People who sew and mend by hand often do it from an armchair, with thread on the chair arm and wool on the floor. They need a small sewing work table that stands beside the chair and keeps the whole job within reach.

Needles, thread and scissors want two separate covered places that can be reached without clearing the work off the top. Wool and mending want one larger open place, which tips toward the chair for reaching in and lifts away by hand, without tools.

The table is sold as furniture for a country living room and should last for decades. The room is dry in winter and damp in summer. Owners drag the table about by one end with everything in it. A small furniture workshop will make it in batches.

| Need | Target or limit |
|---|---|
| Yearly volume | 150 |
| Floor space, all closed | at most 850 x 420 mm |
| Work surface | at least 550 x 310 mm, 580 to 720 mm above the floor |
| Load on the surface | 25 kg anywhere, sag at most 3 mm |
| Stability | does not tip under that load with both small places open and full |
| Each small place, inside | at least 200 x 240 x 50 mm, holds 2 kg |
| Opening a small place | 150 mm of its length open to the hand, at most 25 N |
| Large place | opening at least 550 x 190 mm, 110 mm deep, holds 3 kg |
| Tipping the large place | at least 15 degrees |
| Mass, empty | at most 15 kg |
| Workshop cost | at most 320 euros |

## Design

### What an armchair does to a small table

The worst load on the top is 25 kg, or 245 N, at its front edge. Dragging comes next. Loaded, the table weighs about 20 kg, so at a friction of 0.5 it takes 98 N. Applied at 0.65 m, that racks the frame with 64 Nm, or 32 Nm for each end. Any low bar near the chair will also be stood on, so I allow 750 N at its middle.

### Drawers, not wells

Lidded wells beside the work surface are the simplest covered places. At the limits, two wells of 200 mm fill 400 of the 420 mm depth and leave 20 mm for three walls. Wells under the surface would mean clearing the work away. So two drawers go side by side under the top, each 222 x 270 x 62 mm inside.

The drawer's face sits 16 mm behind the top's edge and its front is 24 mm thick. Opening 150 mm to the hand therefore takes a pull of 190 mm, and I design for 200.

### One post at each end

The large store has to tip, so it needs a pivot line, and that line belongs at mid-depth. Four corner legs have no wood there and would need an extra rail at each end. A trestle with a single post puts the wood exactly on that line.

Each post is 47 mm square and is tenoned into a foot 368 mm long. The soles reach 160 mm from the middle. With 25 kg on the top's edge, 176 mm out, the load tips with 245 N x 16 mm = 3.9 Nm. Two full drawers pulled 200 mm add 2 x 29 N x 51 mm = 3.0 Nm. The rest of the table holds it down with about 11 kg x 9.81 x 0.16 m = 17 Nm.

### A basket on the pivot line

A box of 8 mm oak at the minimum size weighs about 1.5 kg before anything goes in. A woven basket of the size I want weighs about 0.4 kg and is easier to carry off, so it wins.

It hangs from a turned peg in each post on a loop of leather lace, 4 x 1.5 mm. The rim lies 62 mm below the pegs, so the weight brings the basket back level. Lifting one end slackens its loop, which then passes over the peg's head. Even if one loop takes the whole 34 N, its two legs of 6 mm² see 2.8 MPa.

The hoop is a 14 mm ash rod, thick enough for nine 6 mm ribs to be glued 9 mm deep into each end. Cane 12 mm wide fills the middle quickly. At the ends the ribs stand 18 mm apart, and two turns of 5 mm cane fit between them.

The surface stands at 649 mm. That leaves about 130 mm for a hand between the rim and the wood above it, with the basket about 230 mm off the floor.

### A case hung on two posts

An end panel 24 mm thick is fixed to each post's inner face with two 12 mm dowels and four screws. A cross rail on edge runs under the drawers, and its tenons pass through the panels into the posts.

If one end took the whole edge load, the moment would be 245 N x 0.176 m = 43 Nm. Over the 82 mm between upper dowel and tenon that is 525 N, or 4.6 MPa in the dowel. Dragging pulls on the rail's tenon with 32 Nm / 0.082 m = 390 N. The joint has about 2 x 28 x 28 = 1,570 mm² of side-grain glue, so it sees 0.25 MPa.

Two flat stretchers, 47 x 22 mm, keep the feet parallel. Stood on with 750 N, one takes 750 N x 0.676 m / 4 = 127 Nm, or 33 MPa, about a third of clear oak's bending strength.

### A top that has to swell

The top is solid oak, 17 mm thick, with its grain along the table. Across its 352 mm it moves about 5 mm between winter and summer, while the panels' grain runs front to back and holds its length. Glued all along, the top would split. Only the middle board, 72 mm wide, is glued to the case. The outer boards have tongues that slide in the panels' grooves.

For 245 N at mid-span, FL³/48EI with E = 11 GPa gives 0.8 mm of sag. If one 140 mm outer board carried it alone, the sag would be 2.0 mm.

### Drawers without a rail in front

A frame under the drawers would put a rail across the front, just where the hand goes down to the basket. Instead, a groove in each drawer side rides on a fixed acetal runner. One runner sits on the end panel and the other on a bearer beside the drawer.

The groove is 0.5 mm higher than the runner, and 103 mm of the side is still on it at 200 mm out. There the full drawer presses on the runners with about 46 N down and 18 N up. With oak runners that makes 19 N of pull at a friction of 0.3 (waxed), but 32 N at 0.5 (dry), which is 7 N over the limit. So the runners are acetal, for which I take 0.3 on oak with or without wax, again 19 N. The limit allows 0.39. The drawers' sides are waxed, not varnished.

Without a stop, a careless pull would bring a drawer right out, and 3 kg with scissors in it would land on lap or feet. So an oak catch on the drawer's back meets a block under the top at 200 mm. It overlaps the block by 3.5 mm, and the pull presses it against the drawer's back. It turns on one screw, and its longer end hangs down and keeps it upright. A finger turns it aside to take the drawer out for sorting or to put it back.

### What the cost aim decides

Oak is chosen over walnut, which costs roughly twice as much. Dovetails would mean 600 front corners a year, so the drawer fronts lock into the sides with a routed tongue. Drawer bottoms are 4 mm plywood, which needs no jointing and hardly swells.

### Making 150 a year

- **Feet, panels, fronts, sides and catches** are routed from planed boards, and the runners from 10 mm acetal sheet. A router leaves round corners, so mortise corners are cleared with a 3 mm drill. Tenons stay square and their shoulders hide the drilling.
- **Posts, stretchers, rail, back, bearers and top boards** are sawn to size, then routed at joints and housings. The blocks for the catches are only sawn.
- **Knobs, pegs and finials** are turned from rod with the grain along the axis, each with a spigot to glue in.
- **Hoop and ribs** are steamed and bent on formers. The tightest bends are 80 mm for the 14 mm hoop and 36 mm for a 6 mm rib, more than five diameters. The hoop is two equal halves, so one former serves both, joined by scarfs of 1 in 6.
- **Weaving** is handwork with no former.

Bought in are 20 countersunk screws, four beech dowels, flat cane by the hank and leather lace. The oak is stained and varnished, except for the drawers' sides, backs, catches and blocks, which are waxed. Glue faces stay bare.

### Closing the frame

1. Glue each post into its foot, then add finial and peg. Dowel and screw on the panel from inside, then fit its runner.
2. Fit the stretchers, cross rail and back to the left trestle. Lower in the bearers with their runners, and slide in the top.
3. Close the frame with the right trestle and clamp it on a flat bed.
4. Screw each catch to its drawer's back, leaving it free to turn. Glue up the drawers, slide in and screw the bottoms, wax the sides and run the drawers in. Pull each out 200 mm, pass its block in over the front and glue it under the top, against the catch.
5. Glue hoop and ribs, weave from both ends to the middle, and tie the basket on.

### Against the brief

| Target | Verdict |
|---|---|
| Floor space | met: 770 x 378 mm, over the knobs |
| Work surface | met: 628 x 352 mm at 649 mm |
| 25 kg, sag | to be tested; worked at 0.8 to 2.0 mm |
| Stability | met: 6.9 Nm tipping against 17 Nm |
| Small places, inside | met: 222 x 270 x 62 mm, 260 mm long at the catch |
| 2 kg in each drawer | to be tested |
| 150 mm open to the hand | met: 160 mm at a 200 mm pull |
| Opening force | to be tested; worked at 19 N, waxed or dry |
| Large place, size | met at its longest, widest and deepest: about 627 x 218 mm, 125 mm deep, with rounded ends; a full 550 x 190 mm rectangle doesn't fit, so the buyer must say whether one is needed, which would take a wider hoop |
| 3 kg in the basket | to be tested |
| Dragging when full, for decades, dry and damp | to be tested with repeated pulls and through both seasons; the rail's glue is worked at 0.25 MPa, and the top is free to swell |
| Tipping | met: at 15 degrees the raised rim is still below the peg line, clear of the case |
| Mass | to be tested; estimated at 13 kg |
| Cost | not costed; oak, lock joints, plywood bottoms and plain runners serve it |
| Volume | not timed; batch work on saw, router and lathe serves it, but the weaving is by hand |

I accept these weak spots, except the first two, which stay open and must be settled before release:

- A drawer's stop passes a careless pull on to the table. With both drawers out and full, a steady 24 N on a knob 0.59 m up tips the table ((17 − 3.0) Nm / 0.59 m). A hand easily pulls harder, so the soles must reach further forward. Even at 210 mm, half the floor limit, they would hold against only about 38 N, so it must also be tested that a jerk against the stop doesn't tip it.
- A catch that is screwed too tight to swing back stays turned aside, and then doesn't stop its drawer. It needs a screw with a shoulder, which can't clamp it; the model still has a plain one.
- The soles stop at 160 mm, although the rounded toes reach 184.
- The tenons have no lead-in, so each must be started by hand.
- The top's boards are finished before gluing, so their joint needs cleaning up with care.
- The hoop's scarfs end in edges only about 1 mm thick, which rely on their glue and the cane wrapped over them.

design.py (build123d, millimetres) builds the pieces and their assembly, and ends with product, the parts list, where each made piece names the folder of its shop programs. Its other words: bodies: what moves as one, the first standing still; joins: how the copies of a body hold; joints: a tree, each at 0 in the pose drawn; flexible: thin and springy; stops: copies that meet at the end of a range; order: each copy with the way it comes from, and how far; show: about six seconds of the product at work; slack: loose by nature, but captive; in_place: wound, tied or threaded where it sits; carries: the load of its use; yearly: how many are made in a year; spec: the ratings, loads, sizes and flows of such a product.

FILE: design.py
"""Oak sewing table: two trestles, a top over two side-hung drawers, and a woven basket on leather thongs."""
from functools import cache
from itertools import accumulate, pairwise
from math import acos, atan, ceil, copysign, cos, degrees, pi, radians, sin, sqrt

from build123d import *

WIDTH = 770
EASE = 2  # radius on the edges of the oak
FIT = 0.2  # room for glue in mortises and housings
PLAY = 0.5  # room of what slides or swings

# Trestles. A tenon is (thickness, width, length).
POST, POST_TOP = 47, 684
POST_TENON = (16, 38, 34)
POST_SLOPE = 3.5  # the post's top falls this far from the finial to its corners
CHAMFER, CHAMFER_Z, CHAMFER_RUNOUT = 5.5, (250, 446), 32  # stopped chamfers: width, from and to, radius at the stops
FOOT_H, FOOT_FLAT, SOLE_FLAT = 52, 90, 118
FOOT_SCOOP = [(128, 42), (152, 46)]  # points of the outline, from the bottom of the scoop round the toe to the sole
FOOT_TOE = [(168, 50), (184, 35), (179, 14), (160, 0)]
FOOT_HOLLOW_W, FOOT_HOLLOW_H = 72, 6
STRETCHER_W, STRETCHER_H, STRETCHER_Y, STRETCHER_Z = 47, 22, 144, 27
STRETCHER_TENON = (14, 38, 25)
MORTISE_ROOM = 1.5  # under a tenon's end
RELIEF_D = 3  # a fine drill clears the mortises' corners

# Case. Its heights count from the underside of the top.
CASE_Z, CASE_H = 632, 88
PANEL_T, PANEL_L, PANEL_UP, PANEL_DROP, PANEL_WAIST = 24, 364, 27, 135, 80
PANEL_SCREWS = [(y, z) for y in (-11, 11) for z in (-12, -72)]
DOWEL_Z, DOWEL_IN_PANEL = (-26, -58), 16  # glued into post and panel
DOWEL_D, DOWEL_L, DOWEL_CHAMFER, DOWEL_FLUTES, DOWEL_FLUTE_R = 12, 40, 1.5, 24, 0.4
TOP_T, TOP_W, TOP_EDGE = 17, 352, 3
MIDDLE_W = 72  # of the top's three boards only this one is glued to the case, so the top can swell both ways
TONGUE_T, TONGUE_L, TONGUE_END, TONGUE_R = 8, 10, 153, 6.5
GROOVE_L = 336  # leaves the tongues room to move
RAIL_T, RAIL_H, RAIL_Z = 20, 48, -108
RAIL_TENON = (10, 32, PANEL_T + 28)  # passes through the panel and is glued in the post
RAIL_ROOM = 1  # above and below that tenon, so the panel can swell
BACK_T, BACK_TENON = 12, (8, 60, 16)
BEARER_T, BEARER_L, BEARER_X = 16, 320, 54  # one beside each drawer
HOUSING = 4  # depth of the bearers in the back
RUNNER_H, RUNNER_Z = 9.5, -28
RUNNER_SEAT, RUNNER_PLAY, RUNNER_SCREW = 1.2, 0.7, 110
RUNNER_SHORT, NOSE_L, NOSE_DROP = 1, 10, 2.5  # the noses stay clear of the drawer's front, and taper to steer it in

# Drawers
LEFT_OPEN = 151
FRONT_W, FRONT_H, FRONT_Z, FRONT_LIP, FRONT_CORNER, FRONT_EDGE = 248, 75, -43.5, 12, 4, 3
FRONT_T = 24
BOX_W, BOX_H, BOX_T, SIDE_GROOVE = 246, 72, 12, 5
BOX_TAIL, DADO = 10, 3
BOTTOM_T, BOTTOM_Z, BOTTOM_GROOVE = 4, -28, 5
LOCK_T, LOCK_L = 4.5, 4  # a tongue at each end of the front locks into the side
PULL = 200  # here the catch on a drawer's back meets a block under the top
CATCH_W, CATCH_T, CATCH_UP, CATCH_DOWN = 16, 10, 18, 30  # up and down from its screw: the longer end keeps it upright
CATCH_SCREW = 12.5  # below the upper edge of the drawer's back
STOP_BLOCK = (40, 24, 5.5)  # passes over the drawer's front, as it goes in last

# Turnings: (radius, height) from the tip to the seat. A spigot is (diameter, length).
KNOB = [(0, 34), (12, 29), (9, 13), (9, 7), (12, 2.5), (12, 0)]
PEG = [(0, 36), (8, 15), (8, 7), (10, 2.5), (10, 0)]
FINIAL = [(0, 21), (18.5, 15.5), (18.5, 8.5), (18.5, 5.5), (21.5, 0.5), (21.5, 0)]
KNOB_SPIGOT, PEG_SPIGOT, FINIAL_SPIGOT = (10, FRONT_T), (12, 25), (16, 20)
SPIGOT_FIT, SPIGOT_LEAD = 0.1, 0.8
PEG_Z, PEG_NECK_D, PEG_NECK_AT = 424, 12.5, 11
PEG_LINE_AT, PEG_LINE_W = 24, 1  # a half-round line turned in the head

# Basket. Its heights count from the rim.
RIM_DROP, HOOP_D, HOOP_GAP = 62, 14, 15  # the gap lies between the hoop's middle line and a post
HOOP_W, HOOP_END, HOOP_CORNER = 236, 40, 80  # the rim's width, its straight ends and the radius beside them
SCARF_AT, SCARF_L, SCARF_TIP = 190, 6 * HOOP_D, 6
RIB_D, RIB_PITCH = 6, 18  # the pitch is that of their sockets in the hoop's ends
RIB_IN, RIB_STRAIGHT, SOCKET_D, SOCKET_ROOM = 2, 11, 6.2, 0.5  # a rib's straight end reaches this far past the hoop's middle
RIBS = [(0, 129, 90), (10, 127, 90), (21, 121, 90), (32, 101, 68), (46, 66, 36)]  # lean, depth, radius at the ends
CANE_T, CANE_LIFT = 0.8, 0.1  # the cane's thickness, and how far it stands off the rods
WIDE, WIDE_PITCH, WIDE_ROWS = 12, 13, 31
NARROW, NARROW_PITCH, NARROW_ROWS = 5, 6, 16  # at each end
FIRST_ROW_RIB, FIRST_ROW_RIM = 16, 18  # from the sockets, along the ribs and along the hoop
LASHING_GAP = 0.4  # the narrow cane goes twice round the hoop between each rib and the next
THONG_W, THONG_T, KNOT_D, KNOT_AT, KNOT_TAIL = 4, 1.5, 7, 0.4, 16

# Wood screws: (diameter, length, clearance hole, pilot hole)
BIG_SCREW, SMALL_SCREW, SCREW_SINK = (4, 50, 4.5, 2.8), (2.5, 20, 2.8, 1.8), 0.3

POST_X = (WIDTH - POST) / 2
SPAN = WIDTH - 2 * POST
INSIDE = SPAN - 2 * PANEL_T
POST_L = POST_TOP - FOOT_H
CHAMFER_RUN = CHAMFER_Z[1] - CHAMFER_Z[0] + 2 * (CHAMFER_RUNOUT - sqrt(CHAMFER_RUNOUT**2 - (CHAMFER_RUNOUT - CHAMFER) ** 2))
OUTER_W = (TOP_W - MIDDLE_W) / 2
LOOSE_TONGUE_T = TONGUE_T + FIT - PLAY
BACK_Y = (BEARER_L + BACK_T) / 2 - HOUSING
RAIL_SLOT = (RAIL_TENON[0], RAIL_TENON[1] + 2 * RAIL_ROOM, PANEL_T)
RAIL_HOUSING = RAIL_Z + RAIL_H / 2 + CASE_H
OPENING = (INSIDE - BEARER_T) / 2 - BEARER_X
DRAWER_X = (INSIDE - OPENING) / 2
BOX_FROM = FRONT_LIP - BEARER_L / 2
BOX_L = BACK_Y - BACK_T / 2 - BOX_FROM  # a shut drawer's sides stop against the case's back
RUNNER_L = -2 * (BOX_FROM + RUNNER_SHORT)
RUNNER_T = RUNNER_SEAT + (OPENING - BOX_W) / 2 + SIDE_GROOVE - RUNNER_PLAY
REBATE_D, BOX_IN = FRONT_T - FRONT_LIP, BOX_W - 2 * BOX_T
DRAWER_BACK_AT = BOX_L - BOX_TAIL - BOX_T / 2  # from the sides' front ends
DRAWER_BACK_H = (BOX_H - BOTTOM_T) / 2 - BOTTOM_Z
BOTTOM_W = BOX_IN + 2 * (BOTTOM_GROOVE - PLAY)
BOTTOM_FROM = REBATE_D - BOTTOM_GROOVE + PLAY
BOTTOM_L = DRAWER_BACK_AT + BOX_T / 2 - BOTTOM_FROM
STOP_Y = BOX_FROM + DRAWER_BACK_AT - BOX_T / 2 - CATCH_T - PULL - STOP_BLOCK[1] / 2
HOOP_X = SPAN / 2 - HOOP_GAP
ROW_PITCHES = [NARROW_PITCH] * NARROW_ROWS + [WIDE_PITCH] * WIDE_ROWS + [NARROW_PITCH] * NARROW_ROWS
ROW_RUNS = [0, *accumulate((a + b) / 2 for a, b in pairwise(ROW_PITCHES))]
LAST_RIB = len(RIBS) - 1
RIM_WRAP, RIB_WRAP = ((d + CANE_T) / 2 + CANE_LIFT for d in (HOOP_D, RIB_D))  # radii of the cane's middle
UP, DOWN = (Align.CENTER, Align.CENTER, Align.MIN), (Align.CENTER, Align.CENTER, Align.MAX)


def arcs(start, heading, points):
    """A flowing line: arcs through the points, each tangent to the one before."""
    with BuildLine() as line:
        for point in points:
            arc = TangentArc(start, point, tangent=heading)
            start, heading = arc @ 1, arc % 1
    return line.wire()


def mortise_corners(tenon):
    """The middles of the holes in a mortise's corners, the tenon's width along x."""
    return GridLocations(tenon[1] + FIT - RELIEF_D * 2 / 3, tenon[0] + FIT - RELIEF_D * 2 / 3, 2, 2)


def mortise(tenon):
    """The outline of a mortise, the tenon's width along x, with its corners cleared."""
    with BuildSketch() as outline:
        Rectangle(tenon[1] + FIT, tenon[0] + FIT)
        with mortise_corners(tenon):
            Circle(RELIEF_D / 2)
    return outline.sketch


def pilot_depth(screw, through):
    """Half a millimetre past the tip of a screw that comes through a piece of that thickness."""
    return screw[1] + SCREW_SINK - through + 0.5


def countersink_d(screw):
    return 2 * (screw[0] + SCREW_SINK)


def foot_outline():
    hollow = [(SOLE_FLAT - FOOT_HOLLOW_W * along, FOOT_HOLLOW_H * up) for along, up in ((0.25, 0.5), (0.75, 0.5), (1, 0))]
    with BuildSketch() as outline:
        with BuildLine():
            Line((0, FOOT_H), (FOOT_FLAT, FOOT_H))
            scoop = TangentArc(FOOT_SCOOP[0], (FOOT_FLAT, FOOT_H), tangent=(-1, 0))
            add(arcs(scoop @ 0, (1, 0), FOOT_SCOOP[1:] + FOOT_TOE))
            Line(FOOT_TOE[-1], (SOLE_FLAT, 0))
            add(arcs((SOLE_FLAT, 0), (-1, 0), hollow))
            Line(hollow[-1], (0, 0))
            mirror(about=Plane.YZ)
        make_face()
    return outline.sketch


def make_foot():
    """Lies on its outer face."""
    with BuildPart() as foot:
        extrude(foot_outline(), POST, dir=(0, 0, 1))
        fillet(foot.faces().filter_by(Plane.XY).edges(), EASE)
        with BuildSketch(Plane.XY.offset(POST)):
            with Locations((-STRETCHER_Y, STRETCHER_Z), (STRETCHER_Y, STRETCHER_Z)):
                add(mortise(STRETCHER_TENON))
        extrude(amount=-STRETCHER_TENON[2] - MORTISE_ROOM, mode=Mode.SUBTRACT)
        with BuildSketch(Plane((0, FOOT_H, POST / 2), x_dir=(1, 0, 0), z_dir=(0, 1, 0))):
            add(mortise(POST_TENON))
        extrude(amount=-POST_TENON[2] - MORTISE_ROOM, mode=Mode.SUBTRACT)
    return foot.part


def make_post():
    """Stands on its shoulder, the inner face toward +x."""
    seat, corner = FINIAL[-1][0], POST / sqrt(2)
    with BuildPart() as post:
        with BuildSketch():
            RectangleRounded(POST, POST, EASE)
        extrude(amount=POST_L)
        Box(*POST_TENON, align=DOWN)
        with BuildSketch(Plane.XZ):
            Polygon((seat, POST_L), (corner, POST_L - POST_SLOPE), (corner, POST_L), align=None)
        revolve(mode=Mode.SUBTRACT)
        for turn in range(0, 360, 90):  # stopped chamfers
            with BuildSketch(Plane.YZ.rotated((0, 0, turn)).offset(POST / 2)):
                with Locations((POST / 2 - CHAMFER + CHAMFER_RUNOUT, sum(CHAMFER_Z) / 2 - FOOT_H)):
                    SlotOverall(CHAMFER_RUN, 2 * CHAMFER_RUNOUT, rotation=90)
            extrude(amount=-CHAMFER - 1, taper=45, mode=Mode.SUBTRACT)
        with Locations((0, 0, POST_L)):
            Hole(FINIAL_SPIGOT[0] / 2, FINIAL_SPIGOT[1] + MORTISE_ROOM)
        with Locations(Plane.YZ.offset(POST / 2)):
            with Locations((0, PEG_Z - FOOT_H)):
                Hole(PEG_SPIGOT[0] / 2, PEG_SPIGOT[1] + MORTISE_ROOM)
            with Locations([(y, CASE_Z + z - FOOT_H) for y, z in PANEL_SCREWS]):
                Hole(BIG_SCREW[3] / 2, pilot_depth(BIG_SCREW, PANEL_T))
            with Locations([(0, CASE_Z + z - FOOT_H) for z in DOWEL_Z]):
                Hole(DOWEL_D / 2, DOWEL_L - DOWEL_IN_PANEL + MORTISE_ROOM)
        with BuildSketch(Plane.YZ.offset(POST / 2)):
            with Locations((0, CASE_Z + RAIL_Z - FOOT_H)):
                add(mortise(RAIL_TENON), rotation=90)
        extrude(amount=PANEL_T - RAIL_TENON[2] - MORTISE_ROOM, mode=Mode.SUBTRACT)
    return post.part


def tenoned(length, wide, thick, tenon, ease=EASE):
    """A bar along x, lying flat, with a tenon at each end."""
    with BuildPart() as bar:
        with BuildSketch(Plane.YZ):
            RectangleRounded(wide, thick, ease) if ease else Rectangle(wide, thick)
        extrude(amount=length / 2, both=True)
        Box(length + 2 * tenon[2], tenon[1], tenon[0])
    return bar.part


def make_stretcher():
    return tenoned(SPAN, STRETCHER_W, STRETCHER_H, STRETCHER_TENON)


def make_cross_rail():
    with BuildPart() as rail:
        add(tenoned(INSIDE, RAIL_H, RAIL_T, RAIL_TENON))
        with Locations([(x, RAIL_H / 2) for x in (-BEARER_X, BEARER_X)]):  # housings for the bearers
            Box(BEARER_T + FIT, 2 * RAIL_HOUSING, RAIL_T, mode=Mode.SUBTRACT)
    return rail.part


def make_back():
    with BuildPart() as back:
        add(tenoned(INSIDE, CASE_H, BACK_T, BACK_TENON, ease=0))
        with Locations([(x, 0, BACK_T / 2) for x in (-BEARER_X, BEARER_X)]):
            Box(BEARER_T + FIT, CASE_H, HOUSING, align=DOWN, mode=Mode.SUBTRACT)
    return back.part


def panel_outline():
    end = PANEL_L / 2
    waist = (PANEL_WAIST, -PANEL_DROP + (PANEL_DROP - CASE_H) * PANEL_WAIST / end)
    with BuildSketch() as outline:
        with BuildLine():
            add(arcs((0, -PANEL_DROP), (1, 0), [waist, (end, -CASE_H)]))
            Polyline((end, -CASE_H), (end, PANEL_UP), (0, PANEL_UP))
            mirror(about=Plane.YZ)
        make_face()
        fillet(outline.vertices().filter_by(lambda v: abs(v.X) > end - 1), EASE + 1)
    return outline.sketch


def runner_housing(board, thick):
    """The board with a shallow housing and two pilot holes for a runner in its upper face"""
    with BuildPart() as housed:
        add(board)
        with BuildSketch(Plane.XY.offset(thick)):
            with Locations((0, RUNNER_Z)):
                SlotOverall(RUNNER_L + FIT, RUNNER_H + FIT)
        extrude(amount=-RUNNER_SEAT, mode=Mode.SUBTRACT)
        with Locations([(x, RUNNER_Z, thick - RUNNER_SEAT) for x in (-RUNNER_SCREW, RUNNER_SCREW)]):
            Hole(SMALL_SCREW[3] / 2, pilot_depth(SMALL_SCREW, RUNNER_T))
    return housed.part


def end_panel(rear):
    """Lies on its outer face, its rear end toward +x (1) or -x (-1)."""
    inner = Plane.XY.offset(PANEL_T)
    with BuildPart() as panel:
        extrude(panel_outline(), PANEL_T, dir=(0, 0, 1))
        fillet(panel.faces().filter_by(Plane.XY).edges(), EASE)
        with BuildSketch(inner):
            with Locations((0, TONGUE_T / 2)):
                SlotOverall(GROOVE_L, TONGUE_T + FIT)
        extrude(amount=-TONGUE_L - PLAY, mode=Mode.SUBTRACT)
        for at, tenon in (((0, RAIL_Z), RAIL_SLOT), ((rear * BACK_Y, -CASE_H / 2), BACK_TENON)):
            with BuildSketch(inner):
                with Locations(at):
                    add(mortise(tenon), rotation=90)
            extrude(amount=-tenon[2] - MORTISE_ROOM, mode=Mode.SUBTRACT)
        with Locations(inner), Locations(PANEL_SCREWS):
            CounterSinkHole(BIG_SCREW[2] / 2, countersink_d(BIG_SCREW) / 2, counter_sink_angle=90)
        with Locations([Plane((0, z, 0), z_dir=(0, 0, -1)) for z in DOWEL_Z]):
            Hole(DOWEL_D / 2, DOWEL_IN_PANEL + PLAY)
    return runner_housing(panel.part, PANEL_T)


def make_left_panel():
    return end_panel(1)


def make_right_panel():
    return end_panel(-1)


def make_middle_board():
    with BuildPart() as board:
        Box(INSIDE, MIDDLE_W, TOP_T, align=UP)
        Box(INSIDE + 2 * TONGUE_L, MIDDLE_W, TONGUE_T, align=UP)
    return board.part


def make_outer_board():
    """Its glued edge on y = 0; the tongues slide in their grooves, and stop short of its free edge."""
    with BuildPart() as board:
        Box(INSIDE, OUTER_W, TOP_T, align=(Align.CENTER, Align.MIN, Align.MIN))
        fillet(board.edges().filter_by(Axis.X).group_by(Axis.Y)[-1].sort_by(Axis.Z)[-1], TOP_EDGE)
        Box(INSIDE + 2 * TONGUE_L, TONGUE_END - MIDDLE_W / 2, LOOSE_TONGUE_T, align=(Align.CENTER, Align.MIN, Align.MIN))
        fillet(board.edges().filter_by(Axis.Z).group_by(Axis.Y)[1].sort_by(Axis.X)[1:3], TONGUE_R)
    return board.part


def make_bearer():
    with BuildPart() as bearer:
        Box(BEARER_L, CASE_H, BEARER_T, align=(Align.CENTER, Align.MAX, Align.MIN))
    return runner_housing(bearer.part, BEARER_T)


def make_runner():
    with BuildPart() as runner:
        with BuildSketch():
            SlotOverall(RUNNER_L, RUNNER_H)
        extrude(amount=RUNNER_T)
        with BuildSketch(Plane.XZ):
            Polygon((RUNNER_L / 2 - NOSE_L, RUNNER_T), (RUNNER_L / 2, RUNNER_T - NOSE_DROP), (RUNNER_L / 2, RUNNER_T), align=None)
            mirror(about=Plane.YZ)
        extrude(amount=RUNNER_H, both=True, mode=Mode.SUBTRACT)
        with Locations([(x, 0, RUNNER_T) for x in (-RUNNER_SCREW, RUNNER_SCREW)]):
            CounterSinkHole(SMALL_SCREW[2] / 2, countersink_d(SMALL_SCREW) / 2, counter_sink_angle=90)
    return runner.part


def make_drawer_front():
    """Its face on z = 0, looking up."""
    with BuildPart() as front:
        with BuildSketch():
            RectangleRounded(FRONT_W, FRONT_H, FRONT_CORNER)
        extrude(amount=-FRONT_LIP)
        fillet(front.edges().group_by(Axis.Z)[-1], FRONT_EDGE)
        with Locations((0, 0, -FRONT_LIP)):  # between the rebates for the sides
            Box(BOX_IN, FRONT_H, REBATE_D, align=DOWN)
        with Locations((0, 0, -FRONT_T)):
            Box(BOX_IN + 2 * LOCK_L, FRONT_H, LOCK_T, align=UP)
        with Locations((0, BOTTOM_Z, -FRONT_T)):
            Box(FRONT_W, BOTTOM_T + PLAY, BOTTOM_GROOVE, align=UP, mode=Mode.SUBTRACT)
        Hole(KNOB_SPIGOT[0] / 2)
    return front.part


def drawer_side(rear):
    """Lies on its inner face, from its front end toward +x (1) or -x (-1)."""
    with BuildPart() as side:
        with Locations((rear * BOX_L / 2, 0)):
            Box(BOX_L, BOX_H, BOX_T, align=UP)
            with Locations((0, RUNNER_Z - FRONT_Z, BOX_T)):
                Box(BOX_L, RUNNER_H + PLAY, SIDE_GROOVE, align=DOWN, mode=Mode.SUBTRACT)
            with Locations((0, BOTTOM_Z)):
                Box(BOX_L, BOTTOM_T + PLAY, BOTTOM_GROOVE, align=UP, mode=Mode.SUBTRACT)
        with Locations((rear * DRAWER_BACK_AT, 0)):
            Box(BOX_T + FIT, BOX_H, DADO, align=UP, mode=Mode.SUBTRACT)
        with Locations((rear * (REBATE_D - LOCK_T / 2), 0)):
            Box(LOCK_T + FIT, BOX_H, LOCK_L + FIT, align=UP, mode=Mode.SUBTRACT)
    return side.part


def make_left_side():
    return drawer_side(-1)


def make_right_side():
    return drawer_side(1)


def make_drawer_back():
    """Upside down, its lower edge on z = 0."""
    with BuildPart() as back:
        Box(BOX_IN + 2 * DADO, BOX_T, DRAWER_BACK_H, align=DOWN)
        Hole(SMALL_SCREW[3] / 2, pilot_depth(SMALL_SCREW, BOTTOM_T))
        with Locations(Plane((0, BOX_T / 2, CATCH_SCREW - DRAWER_BACK_H), z_dir=(0, 1, 0))):
            Hole(SMALL_SCREW[3] / 2, pilot_depth(SMALL_SCREW, CATCH_T))
    return back.part


def make_drawer_bottom():
    """Lies upside down, its screw hole on the origin."""
    with BuildPart() as bottom:
        with Locations((0, (BOTTOM_L - BOX_T) / 2)):
            Box(BOTTOM_W, BOTTOM_L, BOTTOM_T, align=DOWN)
        CounterSinkHole(SMALL_SCREW[2] / 2, countersink_d(SMALL_SCREW) / 2, counter_sink_angle=90)
    return bottom.part


def make_catch():
    """Lies on its back, its screw hole on the origin and its head toward +y."""
    with BuildPart() as catch:
        with BuildSketch():
            with Locations((0, (CATCH_UP - CATCH_DOWN) / 2)):
                SlotOverall(CATCH_UP + CATCH_DOWN, CATCH_W, rotation=90)
        extrude(amount=CATCH_T)
        with Locations((0, 0, CATCH_T)):
            CounterSinkHole(SMALL_SCREW[2] / 2, countersink_d(SMALL_SCREW) / 2, counter_sink_angle=90)
    return catch.part


def make_stop_block():
    """Hangs from z = 0."""
    with BuildPart() as block:
        Box(*STOP_BLOCK, align=DOWN)
    return block.part


def turned(profile, spigot):
    """A turning that sits on z = 0, with its spigot below."""
    with BuildPart() as turning:
        with BuildSketch(Plane.XZ):
            with BuildLine():
                add(arcs(profile[0], (1, 0), profile[1:-1]))
                Polyline(*profile[-2:], (0, 0), profile[0])
            make_face()
        revolve()
        Cylinder((spigot[0] - SPIGOT_FIT) / 2, spigot[1], align=DOWN)
        chamfer(turning.edges().sort_by(Axis.Z)[0], SPIGOT_LEAD)
    return turning.part

def make_knob():
    return turned(KNOB, KNOB_SPIGOT)


def peg_head_r():
    return arcs(PEG[0], (1, 0), PEG[1:2]).bounding_box().max.X


def make_peg():
    with BuildPart() as peg:
        add(turned(PEG, PEG_SPIGOT))
        with Locations((0, 0, PEG_LINE_AT)):
            Torus(peg_head_r(), PEG_LINE_W / 2, mode=Mode.SUBTRACT)
    return peg.part


def make_finial():  # turned apart from the post, which is too long for the lathe
    return turned(FINIAL, FINIAL_SPIGOT)


def bow(half, depth, radius):
    """An arch over the x axis: a long flat arc between two tight ones that end square to it."""
    flat = 2 * atan((depth - radius) / (half - radius))
    knee = (half - radius * (1 - sin(flat)), radius * cos(flat))
    return arcs((-half, 0), (0, 1), [(-knee[0], knee[1]), knee, (half, 0)])


def with_legs(arch, length):
    """The arch with a straight piece before and after it."""
    with BuildLine() as path:
        Line(arch @ 0 - (0, length), arch @ 0)
        add(arch)
        Line(arch @ 1, arch @ 1 - (0, length))
    return path.wire()


@cache
def rim():
    """The centre line of the hoop's side toward +y, from the middle of its left end to the middle of its right end."""
    return with_legs(Pos(0, HOOP_END / 2) * bow(HOOP_X, (HOOP_W - HOOP_END) / 2, HOOP_CORNER), HOOP_END / 2)


def on_rim(run):
    """Point and heading of the hoop, that far from the middle of its left end: toward +y if positive, toward -y if negative."""
    at, way, side = rim() @ (abs(run) / rim().length), rim() % (abs(run) / rim().length), copysign(1, run)
    return Vector(at.X, side * at.Y), Vector(side * way.X, way.Y)


def scarf():
    """The middle of the rear scarf, and the way in which its face runs. The front one lies opposite."""
    side = rim().order_edges()[2]
    share = 0.5 - SCARF_AT / side.length
    return side @ share, (side % share).rotate(Axis.Z, -degrees(atan(HOOP_D / SCARF_L)))

def hoop_path():
    """Half of the hoop: from the rear scarf round the right end to the front one."""
    left, side, right = rim().order_edges()[1:4]
    start, end = (0.5 - (SCARF_AT + way * (SCARF_L / 2 - SCARF_TIP)) / side.length for way in (1, -1))
    with BuildLine() as path:
        add([side.trim(start, 1), right])
        Line(right @ 1, (HOOP_X, -HOOP_END / 2))
        add([Rot(0, 0, 180) * edge for edge in (left, side.trim(0, end))])
    return path.wire()


def rib_path(k):
    """Rib k lying flat, the hoop's middle on y = 0."""
    _, depth, radius = RIBS[abs(k)]
    half = -on_rim(k * RIB_PITCH)[0].X
    return with_legs(Pos(0, RIB_STRAIGHT) * bow(half, depth - RIB_STRAIGHT, radius), RIB_STRAIGHT + RIB_IN)


def rib_place(k):
    """Ribs count from the keel, those toward -y negative."""
    return Location((0, on_rim(k * RIB_PITCH)[0].Y, 0), (copysign(RIBS[abs(k)][0], k) - 90, 0, 0))


@cache
def rib_line(k):
    return rib_place(k) * rib_path(k)


def sockets():
    """The floors of the ribs' sockets in the hoop's right end, each looking out of its hole."""
    lines = [rib_line(k) for k in range(-LAST_RIB, LAST_RIB + 1)]
    return [Plane(line @ 1 + (line % 1) * SOCKET_ROOM, z_dir=-(line % 1)) for line in lines]


def rod(path, diameter):
    with BuildPart() as bent:
        with BuildSketch(Plane(path @ 0, z_dir=path % 0)):
            Circle(diameter / 2)
        sweep(path=path)
    return bent.part


def make_hoop_half():
    middle, way = scarf()
    with BuildPart() as half:
        add(rod(hoop_path(), HOOP_D))
        with BuildSketch():
            with Locations(middle, -middle):
                Rectangle(SCARF_L + HOOP_D, HOOP_D, rotation=degrees(atan(way.Y / way.X)), align=(Align.CENTER, Align.MAX))
        extrude(amount=HOOP_D, both=True, mode=Mode.SUBTRACT)
        with Locations(sockets()):
            Cylinder(SOCKET_D / 2, 2 * HOOP_D, align=UP, mode=Mode.SUBTRACT)
    return half.part


def make_rib(k):
    return rod(rib_path(k), RIB_D)


def band(stations, width, thick):
    """A flat strip that runs smoothly through stations: (its middle, the way across it, the way out of its face)."""
    chords = [(b[0] - a[0]).normalized() for a, b in pairwise(stations)]
    sections, before = [], stations[0][1]
    for (at, across, face), a, b in zip(stations, chords[:1] + chords, chords + chords[-1:]):
        heading = (a + b - face * (a + b).dot(face)).normalized()
        before = across = across * copysign(1, across.dot(before))
        face = across.cross(heading).normalized()
        sections.append(([at + across * (u * width / 2) + face * (v * thick / 2) for u, v in ((1, 1), (-1, 1), (-1, -1), (1, -1))], heading))
    faces = [Face(Wire.make_polygon(corners)) for corners, _ in (sections[0], sections[-1])]
    for (starts, leaving), (ends, arriving) in pairwise(sections):
        edges = [[a, a + leaving * (b - a).length / 3, b - arriving * (b - a).length / 3, b] for a, b in zip(starts, ends)]
        faces += [Face.make_bezier_surface(pair) for pair in pairwise(edges + edges[:1])]
    with BuildPart() as strip:
        add(Solid(Shell(faces)), clean=False)
    return strip.part


def wound(marks, radius):
    """Stations round the hoop through marks: (angle from its underside toward the outside, run along it)."""
    stations = []
    for (a, start), (b, end) in pairwise(marks):
        count = ceil(abs(b - a) / 45)
        for step in range(bool(stations), count + 1):
            at, way = on_rim(start + (end - start) * (1 - cos(pi * step / count)) / 2)
            face = Vector(0, 0, -1).rotate(Axis((0, 0, 0), way), a + (b - a) * step / count)
            stations.append((at + face * radius, way, face))
    return stations


def rim_run(row):
    first = LAST_RIB * RIB_PITCH + FIRST_ROW_RIM
    return first + (rim().length - 2 * first) * ROW_RUNS[row] / ROW_RUNS[-1]


@cache
def crossing(row, k):
    """Point and heading of rib k where a row crosses it. Beyond the last rib lies the hoop."""
    if abs(k) > LAST_RIB:
        return on_rim(copysign(rim_run(row), k))
    line, first = rib_line(k), RIB_IN + FIRST_ROW_RIB
    out = 2 * ROW_RUNS[row] / ROW_RUNS[-1] - 1
    spare = line.length / 2 - first - (rim_run(-1) - rim_run(0)) / 2  # a rib is longer than the rim, so the rows fan out, most near the ends
    share = 0.5 + (rim_run(row) - rim().length / 2 + spare * (out + out**3) / 2) / line.length
    return line @ share, line % share


def weave(row, layer=0):
    """Stations of a row, over one rib and under the next. Even rows run toward -y. Where two canes lap, one is the inner layer (1), one the outer (-1)."""
    stations = []
    for k in range(-LAST_RIB, LAST_RIB + 1):
        (before, _), (at, way), (after, _) = (crossing(row, k + step) for step in (-1, 0, 1))
        inward = way.cross((at - before).normalized() + (after - at).normalized()).normalized()
        side, lap = (-1) ** (row + k), CANE_T / 2 + CANE_LIFT
        stations.append((at + inward * (side * (RIB_WRAP + abs(layer) * lap) + layer * lap), way, inward))
    return stations if row % 2 else stations[::-1]


def rim_mark(row, side, turns=0):
    """Where a row meets the hoop on its side toward +y (1) or -y (-1), after so many turns round it."""
    (at, way), (rib, _) = crossing(row, side * (LAST_RIB + 1)), crossing(row, side * LAST_RIB)
    out, down = (rib - at).dot(Vector(0, 0, 1).cross(way)), -rib.Z
    wrap = acos((RIM_WRAP + RIB_WRAP) / sqrt(out**2 + down**2))
    return 360 * turns + degrees(atan(out / down) + (-1) ** row * wrap), side * rim_run(row)


def turn_back(row):
    """Stations from the end of a row, a turn and a half round the hoop, to the start of the next."""
    way = (-1) ** row
    first, last = rim_mark(row, -way), rim_mark(row + 1, -way, 2 * way)
    stations = wound([first, (270 * way, first[1]), (450 * way, last[1]), last], RIM_WRAP)
    for end in (0, -1):  # a row rides over the edge of the turn beside it
        at, across, face = stations[end]
        stations[end] = at + face * CANE_T, across, face
    return stations


def rib_gaps():
    """The runs along the hoop's end that lie midway between two ribs, where these leave its underside."""
    runs = [k * RIB_PITCH + RIM_WRAP * (rib_line(k) % 0).dot(on_rim(k * RIB_PITCH)[1]) / -(rib_line(k) % 0).Z for k in range(-LAST_RIB, LAST_RIB + 1)]
    return [(a + b) / 2 for a, b in pairwise(runs)]


def make_narrow_weaver():
    """Its tail is the first row. It lashes the hoop's end between the ribs, weaves toward the middle, and ends in a row under the wide cane."""
    runs = [gap + way * (NARROW + LASHING_GAP) / 2 for gap in rib_gaps()[::-1] for way in (1, -1)]
    lashing = [(360 * n, run) for n, run in enumerate(runs, 1)] + [(360 * len(runs) + 45, runs[-1]), (360 * len(runs) + 360, -rim_run(0))]
    stations = weave(0)[::-1] + wound([rim_mark(0, 1), *lashing, rim_mark(1, -1, len(runs) + 2)], RIM_WRAP)
    for row in range(1, NARROW_ROWS):
        stations += weave(row) + turn_back(row)
    return band(stations + weave(NARROW_ROWS, 1), NARROW, CANE_T)


def make_wide_weaver():
    """Fills the middle. Its first and last rows lap over the narrow canes."""
    rows = range(NARROW_ROWS, NARROW_ROWS + WIDE_ROWS)
    stations = weave(rows[0], -1)
    for row in rows[1:]:
        stations += turn_back(row - 1) + weave(row, -(row == rows[-1]))
    return band(stations, WIDE, CANE_T)


def make_thong():
    """One loop of leather: over the peg's neck, round the lashed hoop between the middle ribs, and closed by a knot. The hoop's end lies on the origin."""
    gaps = rib_gaps()[2:-2]
    marks = [(-90, gaps[0]), *((360 * n, run) for n, run in enumerate(gaps)), (360 * len(gaps) - 270, gaps[-1])]
    turns = [(at + (HOOP_X, 0, 0), *ways) for at, *ways in wound(marks, RIM_WRAP + (CANE_T + THONG_T) / 2 + CANE_LIFT)]
    peg, neck, along = Vector(PEG_NECK_AT - HOOP_GAP, 0, RIM_DROP), (PEG_NECK_D + THONG_T) / 2 + 2 * PLAY, Vector(1, 0, 0)
    over = [(peg + face * neck, along, face) for face in (Vector(0, sin(radians(a)), cos(radians(a))) for a in range(70, -71, -35))]

    def twisted(low, high, share):
        """A station on a leg, which turns by a quarter from the hoop to the peg."""
        leg = (high[0] - low[0]).normalized()
        face = low[2] * (1 - share) + high[2] * share
        face = (face - leg * face.dot(leg)).normalized()
        return low[0] + (high[0] - low[0]) * share, leg.cross(face), face

    knot = twisted(turns[-1], over[0], KNOT_AT)
    ends = [twisted(turns[-1], over[0], KNOT_AT + way * 0.02) for way in (1, -1)]
    with BuildPart() as thong:
        add(band([ends[0], *over, twisted(turns[0], over[-1], 0.5), *turns, ends[1]], THONG_W, THONG_T))
        with Locations(knot[0]):
            Sphere(KNOT_D / 2)
        with Locations(Plane(knot[0], x_dir=along, z_dir=(0, 1, 1)), Plane(knot[0], x_dir=along, z_dir=(0, 1, -0.5))):
            Box(THONG_W, THONG_T, KNOT_TAIL, align=UP)
    return thong.part


def make_screw(screw):
    """Countersunk wood screw."""
    d, length, *_ = screw
    with BuildPart() as body:
        with BuildSketch(Plane.XZ):
            Polygon((0, 0), (0, -length), (0.1, -length), (d / 2, 1.2 * d - length), (d / 2, -d / 2), (d, 0), align=None)
        revolve()
    return body.part


def make_dowel():
    """Fluted beech dowel, its middle on the origin."""
    with BuildPart() as dowel:
        Cylinder(DOWEL_D / 2, DOWEL_L)
        chamfer(dowel.edges().filter_by(GeomType.CIRCLE), DOWEL_CHAMFER)
        with PolarLocations(DOWEL_D / 2, DOWEL_FLUTES, start_angle=180 / DOWEL_FLUTES):
            Cylinder(DOWEL_FLUTE_R, DOWEL_L, mode=Mode.SUBTRACT)
    return dowel.part


if __name__ == "__main__":
    halves = [Rot(0, 0, 0), Rot(0, 0, 180)]  # left, right
    case = Pos(0, 0, CASE_Z)
    panels = [half * case * Plane.YZ.offset(-SPAN / 2).location for half in halves]
    bearers = [half * case * Plane.YZ.offset(BEARER_X - BEARER_T / 2).location for half in halves[::-1]]
    runners = [board * Pos(0, RUNNER_Z, thick - RUNNER_SEAT) for boards, thick in ((panels, PANEL_T), (bearers, BEARER_T)) for board in boards]
    drawers = [case * Pos(x, BOX_FROM - out, FRONT_Z) for x, out in ((-DRAWER_X, LEFT_OPEN), (DRAWER_X, 0))]
    fronts = [drawer * Plane.XZ.offset(FRONT_LIP).location for drawer in drawers]
    sides = [[drawer * half * Plane.YZ.offset(BOX_IN / 2).location for half in halves[::-1]] for drawer in drawers]
    floors = [drawer * Location((0, DRAWER_BACK_AT, BOTTOM_Z - BOTTOM_T / 2), (180, 0, 0)) for drawer in drawers]
    catches = [drawer * Location((0, DRAWER_BACK_AT - BOX_T / 2, BOX_H / 2 - CATCH_SCREW), (90, 0, 0)) for drawer in drawers]
    basket = Pos(0, 0, PEG_Z - RIM_DROP)
    foot, post, finial, peg, stretcher = make_foot(), make_post(), make_finial(), make_peg(), make_stretcher()
    board, bearer, runner = make_outer_board(), make_bearer(), make_runner()
    hoop_half, narrow_weaver, thong = make_hoop_half(), make_narrow_weaver(), make_thong()
    front, knob, left_side, right_side = make_drawer_front(), make_knob(), make_left_side(), make_right_side()
    drawer_back, bottom = make_drawer_back(), make_drawer_bottom()
    catch, stop_block = make_catch(), make_stop_block()
    big_screw, small_screw, dowel = make_screw(BIG_SCREW), make_screw(SMALL_SCREW), make_dowel()

    def ribs(k):
        return [basket * half * rib_place(k) * make_rib(k) for half in halves]

    assembly = Compound(children=[
        *[half * Plane.YZ.offset(-WIDTH / 2).location * foot for half in halves],  # Foot
        *[half * Pos(-POST_X, 0, FOOT_H) * post for half in halves],  # Post
        *[half * Pos(-POST_X, 0, POST_TOP) * finial for half in halves],  # Finial
        *[half * Location((-SPAN / 2, 0, PEG_Z), (0, 90, 0)) * peg for half in halves],  # Peg
        *[half * Pos(0, -STRETCHER_Y, STRETCHER_Z) * stretcher for half in halves],  # Stretcher
        panels[0] * make_left_panel(),  # Left panel-1
        panels[1] * make_right_panel(),  # Right panel-1
        *[panel * Pos(*at, PANEL_T - SCREW_SINK) * big_screw for panel in panels for at in PANEL_SCREWS],  # Panel screw
        *[panel * Pos(0, z, DOWEL_IN_PANEL - DOWEL_L / 2) * dowel for panel in panels for z in DOWEL_Z],  # Dowel
        case * Location((0, 0, RAIL_Z), (90, 0, 0)) * make_cross_rail(),  # Cross rail-1
        case * Location((0, BACK_Y, -CASE_H / 2), (90, 0, 0)) * make_back(),  # Back-1
        case * make_middle_board(),  # Middle board-1
        *[half * case * Pos(0, MIDDLE_W / 2) * board for half in halves],  # Outer board
        *[place * bearer for place in bearers],  # Bearer
        *[place * runner for place in runners],  # Runner
        *[place * Pos(x, 0, RUNNER_T - SCREW_SINK) * small_screw for place in runners for x in (-RUNNER_SCREW, RUNNER_SCREW)],  # Runner screw
        *[place * front for place in fronts],  # Drawer front
        *[place * knob for place in fronts],  # Knob
        *[pair[0] * left_side for pair in sides],  # Left side
        *[pair[1] * right_side for pair in sides],  # Right side
        *[place * Pos(0, 0, -BOTTOM_T) * drawer_back for place in floors],  # Drawer back
        *[place * bottom for place in floors],  # Drawer bottom
        *[place * Pos(0, 0, -SCREW_SINK) * small_screw for place in floors],  # Bottom screw
        *[case * Pos(x, STOP_Y) * stop_block for x in (-DRAWER_X, DRAWER_X)],  # Stop block
        *[place * catch for place in catches],  # Catch
        *[place * Pos(0, 0, CATCH_T - SCREW_SINK) * small_screw for place in catches],  # Catch screw
        *[basket * half * Pos(-HOOP_X, 0) * thong for half in halves],  # Thong
        *[basket * half * hoop_half for half in halves],  # Hoop half
        basket * rib_place(0) * make_rib(0),  # Rib A-1
        *ribs(1),  # Rib B
        *ribs(2),  # Rib C
        *ribs(3),  # Rib D
        *ribs(4),  # Rib E
        *[basket * half * narrow_weaver for half in halves],  # Narrow weaver
        basket * make_wide_weaver(),  # Wide weaver-1
    ])

STAINED = ["Foot", "Post", "Stretcher", "Left panel", "Right panel", "Cross rail", "Back", "Middle board", "Outer board", "Bearer", "Drawer front"]
WAXED = ["Left side", "Right side", "Drawer back", "Catch", "Stop block"]
RIB_NAMES = [f"Rib {c}" for c in "ABCDE"]


def made(names, material, finish, **more):
    return {name: {"folder": name.lower().replace(" ", "_"), "material": material, "finish": finish, **more} for name in names}


def copies(name, first, last):
    return [f"{name}-{n}" for n in range(first, last + 1)]


def put(names, way, travel):
    return {"put": [names] if isinstance(names, str) else names, "from": way, "travel": travel}


def runner_steps(n, way):
    return [put(f"Runner-{n}", way, 20), put(copies("Runner screw", 2 * n - 1, 2 * n), way, 30)]


def trestle_steps(n, panel, inward):
    return [{"put": [f"Foot-{n}"]}, put(f"Post-{n}", [0, 0, 1], 50), put(f"Finial-{n}", [0, 0, 1], 30), put(f"Peg-{n}", inward, 40),
            put(copies("Dowel", 2 * n - 1, 2 * n), inward, 40), put(panel, inward, 30), put(copies("Panel screw", 4 * n - 3, 4 * n), inward, 60),
            *runner_steps(n, inward)]


def drawer_steps(n):
    return [{"put": [f"Drawer back-{n}"]}, put(f"Catch-{n}", [0, -1, 0], 30), put(f"Catch screw-{n}", [0, -1, 0], 30),
            put(f"Left side-{n}", [-1, 0, 0], 20), put(f"Drawer front-{n}", [1, 0, 0], 20), put(f"Knob-{n}", [0, -1, 0], 30),
            put(f"Right side-{n}", [1, 0, 0], 20),
            put(f"Drawer bottom-{n}", [0, 1, 0], BOX_L), put(f"Bottom screw-{n}", [0, 0, -1], 30)]


def drawer_copies(n):
    return [name for step in drawer_steps(n) for name in step["put"]]


def rib_step(k, n):
    """A rib goes straight into its two sockets."""
    lean = radians(RIBS[k][0])
    return put(f"{RIB_NAMES[k]}-{n}", [0, sin(lean) * (1 if n == 1 else -1), -cos(lean)], 30)


RIB_STEPS = [rib_step(0, 1), *(rib_step(k, n) for k in range(1, len(RIBS)) for n in (1, 2))]
RIB_COPIES = [name for step in RIB_STEPS for name in step["put"]]
HOOP, THONGS, WEAVERS = copies("Hoop half", 1, 2), copies("Thong", 1, 2), [*copies("Narrow weaver", 1, 2), "Wide weaver-1"]
GLUED = [("Middle board-1", "Outer board-1"), ("Middle board-1", "Outer board-2"), HOOP, *((rib, half) for rib in RIB_COPIES for half in HOOP)]
for n, panel in ((1, "Left panel-1"), (2, "Right panel-1")):
    GLUED += [(f"Foot-{n}", other) for other in (f"Post-{n}", "Stretcher-1", "Stretcher-2")]
    GLUED += [(f"Post-{n}", f"Finial-{n}"), (f"Post-{n}", f"Peg-{n}"), (f"Drawer front-{n}", f"Knob-{n}")]
    GLUED += [(a, b) for a in (panel, f"Bearer-{n}") for b in ("Back-1", "Middle board-1")]
    GLUED += [("Cross rail-1", f"Post-{n}"), ("Cross rail-1", f"Bearer-{n}"), ("Outer board-2", f"Stop block-{n}")]
    GLUED += [(dowel, other) for dowel in copies("Dowel", 2 * n - 1, 2 * n) for other in (panel, f"Post-{n}")]
    GLUED += [(f"{side}-{n}", f"{end}-{n}") for side in ("Left side", "Right side") for end in ("Drawer front", "Drawer back")]

product = {
    "name": "Oak sewing table with two drawers and a hanging basket",
    "yearly": 150,
    "pieces": {
        **made(STAINED, "oak", "#85501f stained oak"),  # a stain goes on before the varnish, and is no step of its own
        **made(["Knob", "Peg", "Finial"], "oak", "#653a1b stained oak"),
        **made(WAXED, "oak", "#b5843f waxed oak"),
        **made(["Runner"], "POM", "black plastic"),  # slides on oak without wax
        **made(["Drawer bottom"], "plywood", "plywood"),
        **made(["Hoop half", *RIB_NAMES], "ash", "#d2a05a ash"),
        **made(["Rib D"], "ash", "#6e3826 ash"),
        # cane comes by the hank, and is soaked and woven by hand; the laps where one length follows another are left out
        "Wide weaver": {"bought": "flat band cane 12 x 0.8, 16 m from the hank", "material": "rattan", "finish": "#dcb06c wood", "grams": 80, "flexible": True},
        "Narrow weaver": {"bought": "flat band cane 5 x 0.8, 8 m from the hank", "material": "rattan", "finish": "#c08d4c wood", "grams": 16, "flexible": True},
        "Thong": {"bought": "flat leather lace 4 x 1.5, 500 long", "material": "leather", "finish": "dark brown leather", "grams": 3},
        "Dowel": {"bought": "wood dowel 12 x 40, beech, fluted", "material": "beech", "finish": "beech", "grams": 3},
        "Panel screw": {"bought": "WOOD 4x50"},
        "Runner screw": {"bought": "WOOD 2.5x20"},
        "Bottom screw": {"bought": "WOOD 2.5x20"},
        "Catch screw": {"bought": "WOOD 2.5x20"},
    },
    "bodies": {"frame": ["Foot-1"], "left drawer": drawer_copies(1), "right drawer": drawer_copies(2),
               "basket": [*HOOP, *RIB_COPIES, *WEAVERS, *THONGS]},
    "joins": [*([a, b, "glue"] for a, b in GLUED),
              *([weaver, half, "tie"] for weaver, half in zip(WEAVERS, [*HOOP[::-1], HOOP[0]])), [WEAVERS[-1], HOOP[1], "tie"],
              *([thong, weaver, "tie"] for thong, weaver in zip(THONGS, WEAVERS))],
    "joints": [
        {"name": "left", "type": "slide", "on": "frame", "moves": "left drawer", "at": [-DRAWER_X, 0, CASE_Z + RUNNER_Z], "axis": [0, -1, 0],
         "range": [-LEFT_OPEN, PULL - LEFT_OPEN]},  # a drawer comes right out once its catch is turned aside
        {"name": "right", "type": "slide", "on": "frame", "moves": "right drawer", "at": [DRAWER_X, 0, CASE_Z + RUNNER_Z], "axis": [0, -1, 0],
         "range": [0, PULL]},
        # on its thongs the basket can also tilt and sway, and each end is lifted off over its peg's head
        {"name": "swing", "type": "hinge", "on": "frame", "moves": "basket", "at": [0, 0, PEG_Z], "axis": [1, 0, 0], "slack": True},
    ],
    "stops": [{"joint": "left", "at": -LEFT_OPEN, "between": ["Left side-1", "Back-1"]},
              {"joint": "right", "at": 0, "between": ["Right side-2", "Back-1"]},
              {"joint": "left", "at": PULL - LEFT_OPEN, "between": ["Catch-1", "Stop block-1"]},
              {"joint": "right", "at": PULL, "between": ["Catch-2", "Stop block-2"]}],

    "order": [
        *trestle_steps(1, "Left panel-1", [1, 0, 0]),
        put(["Stretcher-1", "Stretcher-2", "Cross rail-1", "Back-1"], [1, 0, 0], 60),
        {"group": "left bearer", "steps": [{"put": ["Bearer-1"]}, *runner_steps(3, [-1, 0, 0])]}, put("@left bearer", [0, 0, 1], 100),
        {"group": "right bearer", "steps": [{"put": ["Bearer-2"]}, *runner_steps(4, [1, 0, 0])]}, put("@right bearer", [0, 0, 1], 100),
        {"group": "top", "steps": [{"put": ["Middle board-1"]}, put("Outer board-1", [0, 1, 0], 20), put("Outer board-2", [0, -1, 0], 20)]},
        put("@top", [1, 0, 0], 30),
        {"group": "right trestle", "steps": trestle_steps(2, "Right panel-1", [-1, 0, 0])}, put("@right trestle", [1, 0, 0], 60),
        {"group": "drawer 1", "steps": drawer_steps(1)}, put("@drawer 1", [0, -1, 0], BOX_L),
        {"group": "drawer 2", "steps": drawer_steps(2)}, put("@drawer 2", [0, -1, 0], BOX_L + 50),
        put(copies("Stop block", 1, 2), [0, -1, 0], 300),
        {"group": "wickerwork", "steps": [{"put": HOOP[:1]}, put(HOOP[1], [0, -1, 0], SCARF_L), *RIB_STEPS,
                                          *({"put": [weaver], "in_place": "threaded"} for weaver in WEAVERS)]},  # woven from both ends to the middle
        put("@wickerwork", [0, -1, 0], 300),
        {"put": THONGS, "in_place": "tied"},
    ],
    "show": [{"move": {"left": -LEFT_OPEN}, "seconds": 1.2}, {"move": {"right": 200}, "seconds": 1.2}, {"move": {"swing": -18}, "seconds": 0.7},
             {"move": {"swing": 14}, "seconds": 0.9}, {"move": {"swing": 0}, "seconds": 0.7}, {"move": {"right": 0, "left": 0}, "seconds": 1.3}],
    "carries": [{"on": ["Middle board-1", "Outer board-1", "Outer board-2"], "newtons": 250}, {"on": ["Drawer bottom-1"], "newtons": 20},
                {"on": ["Drawer bottom-2"], "newtons": 20}, {"on": RIB_COPIES, "newtons": 30}],
    "spec": {"size": [WIDTH, None, POST_TOP + FINIAL[0][1]]},
}
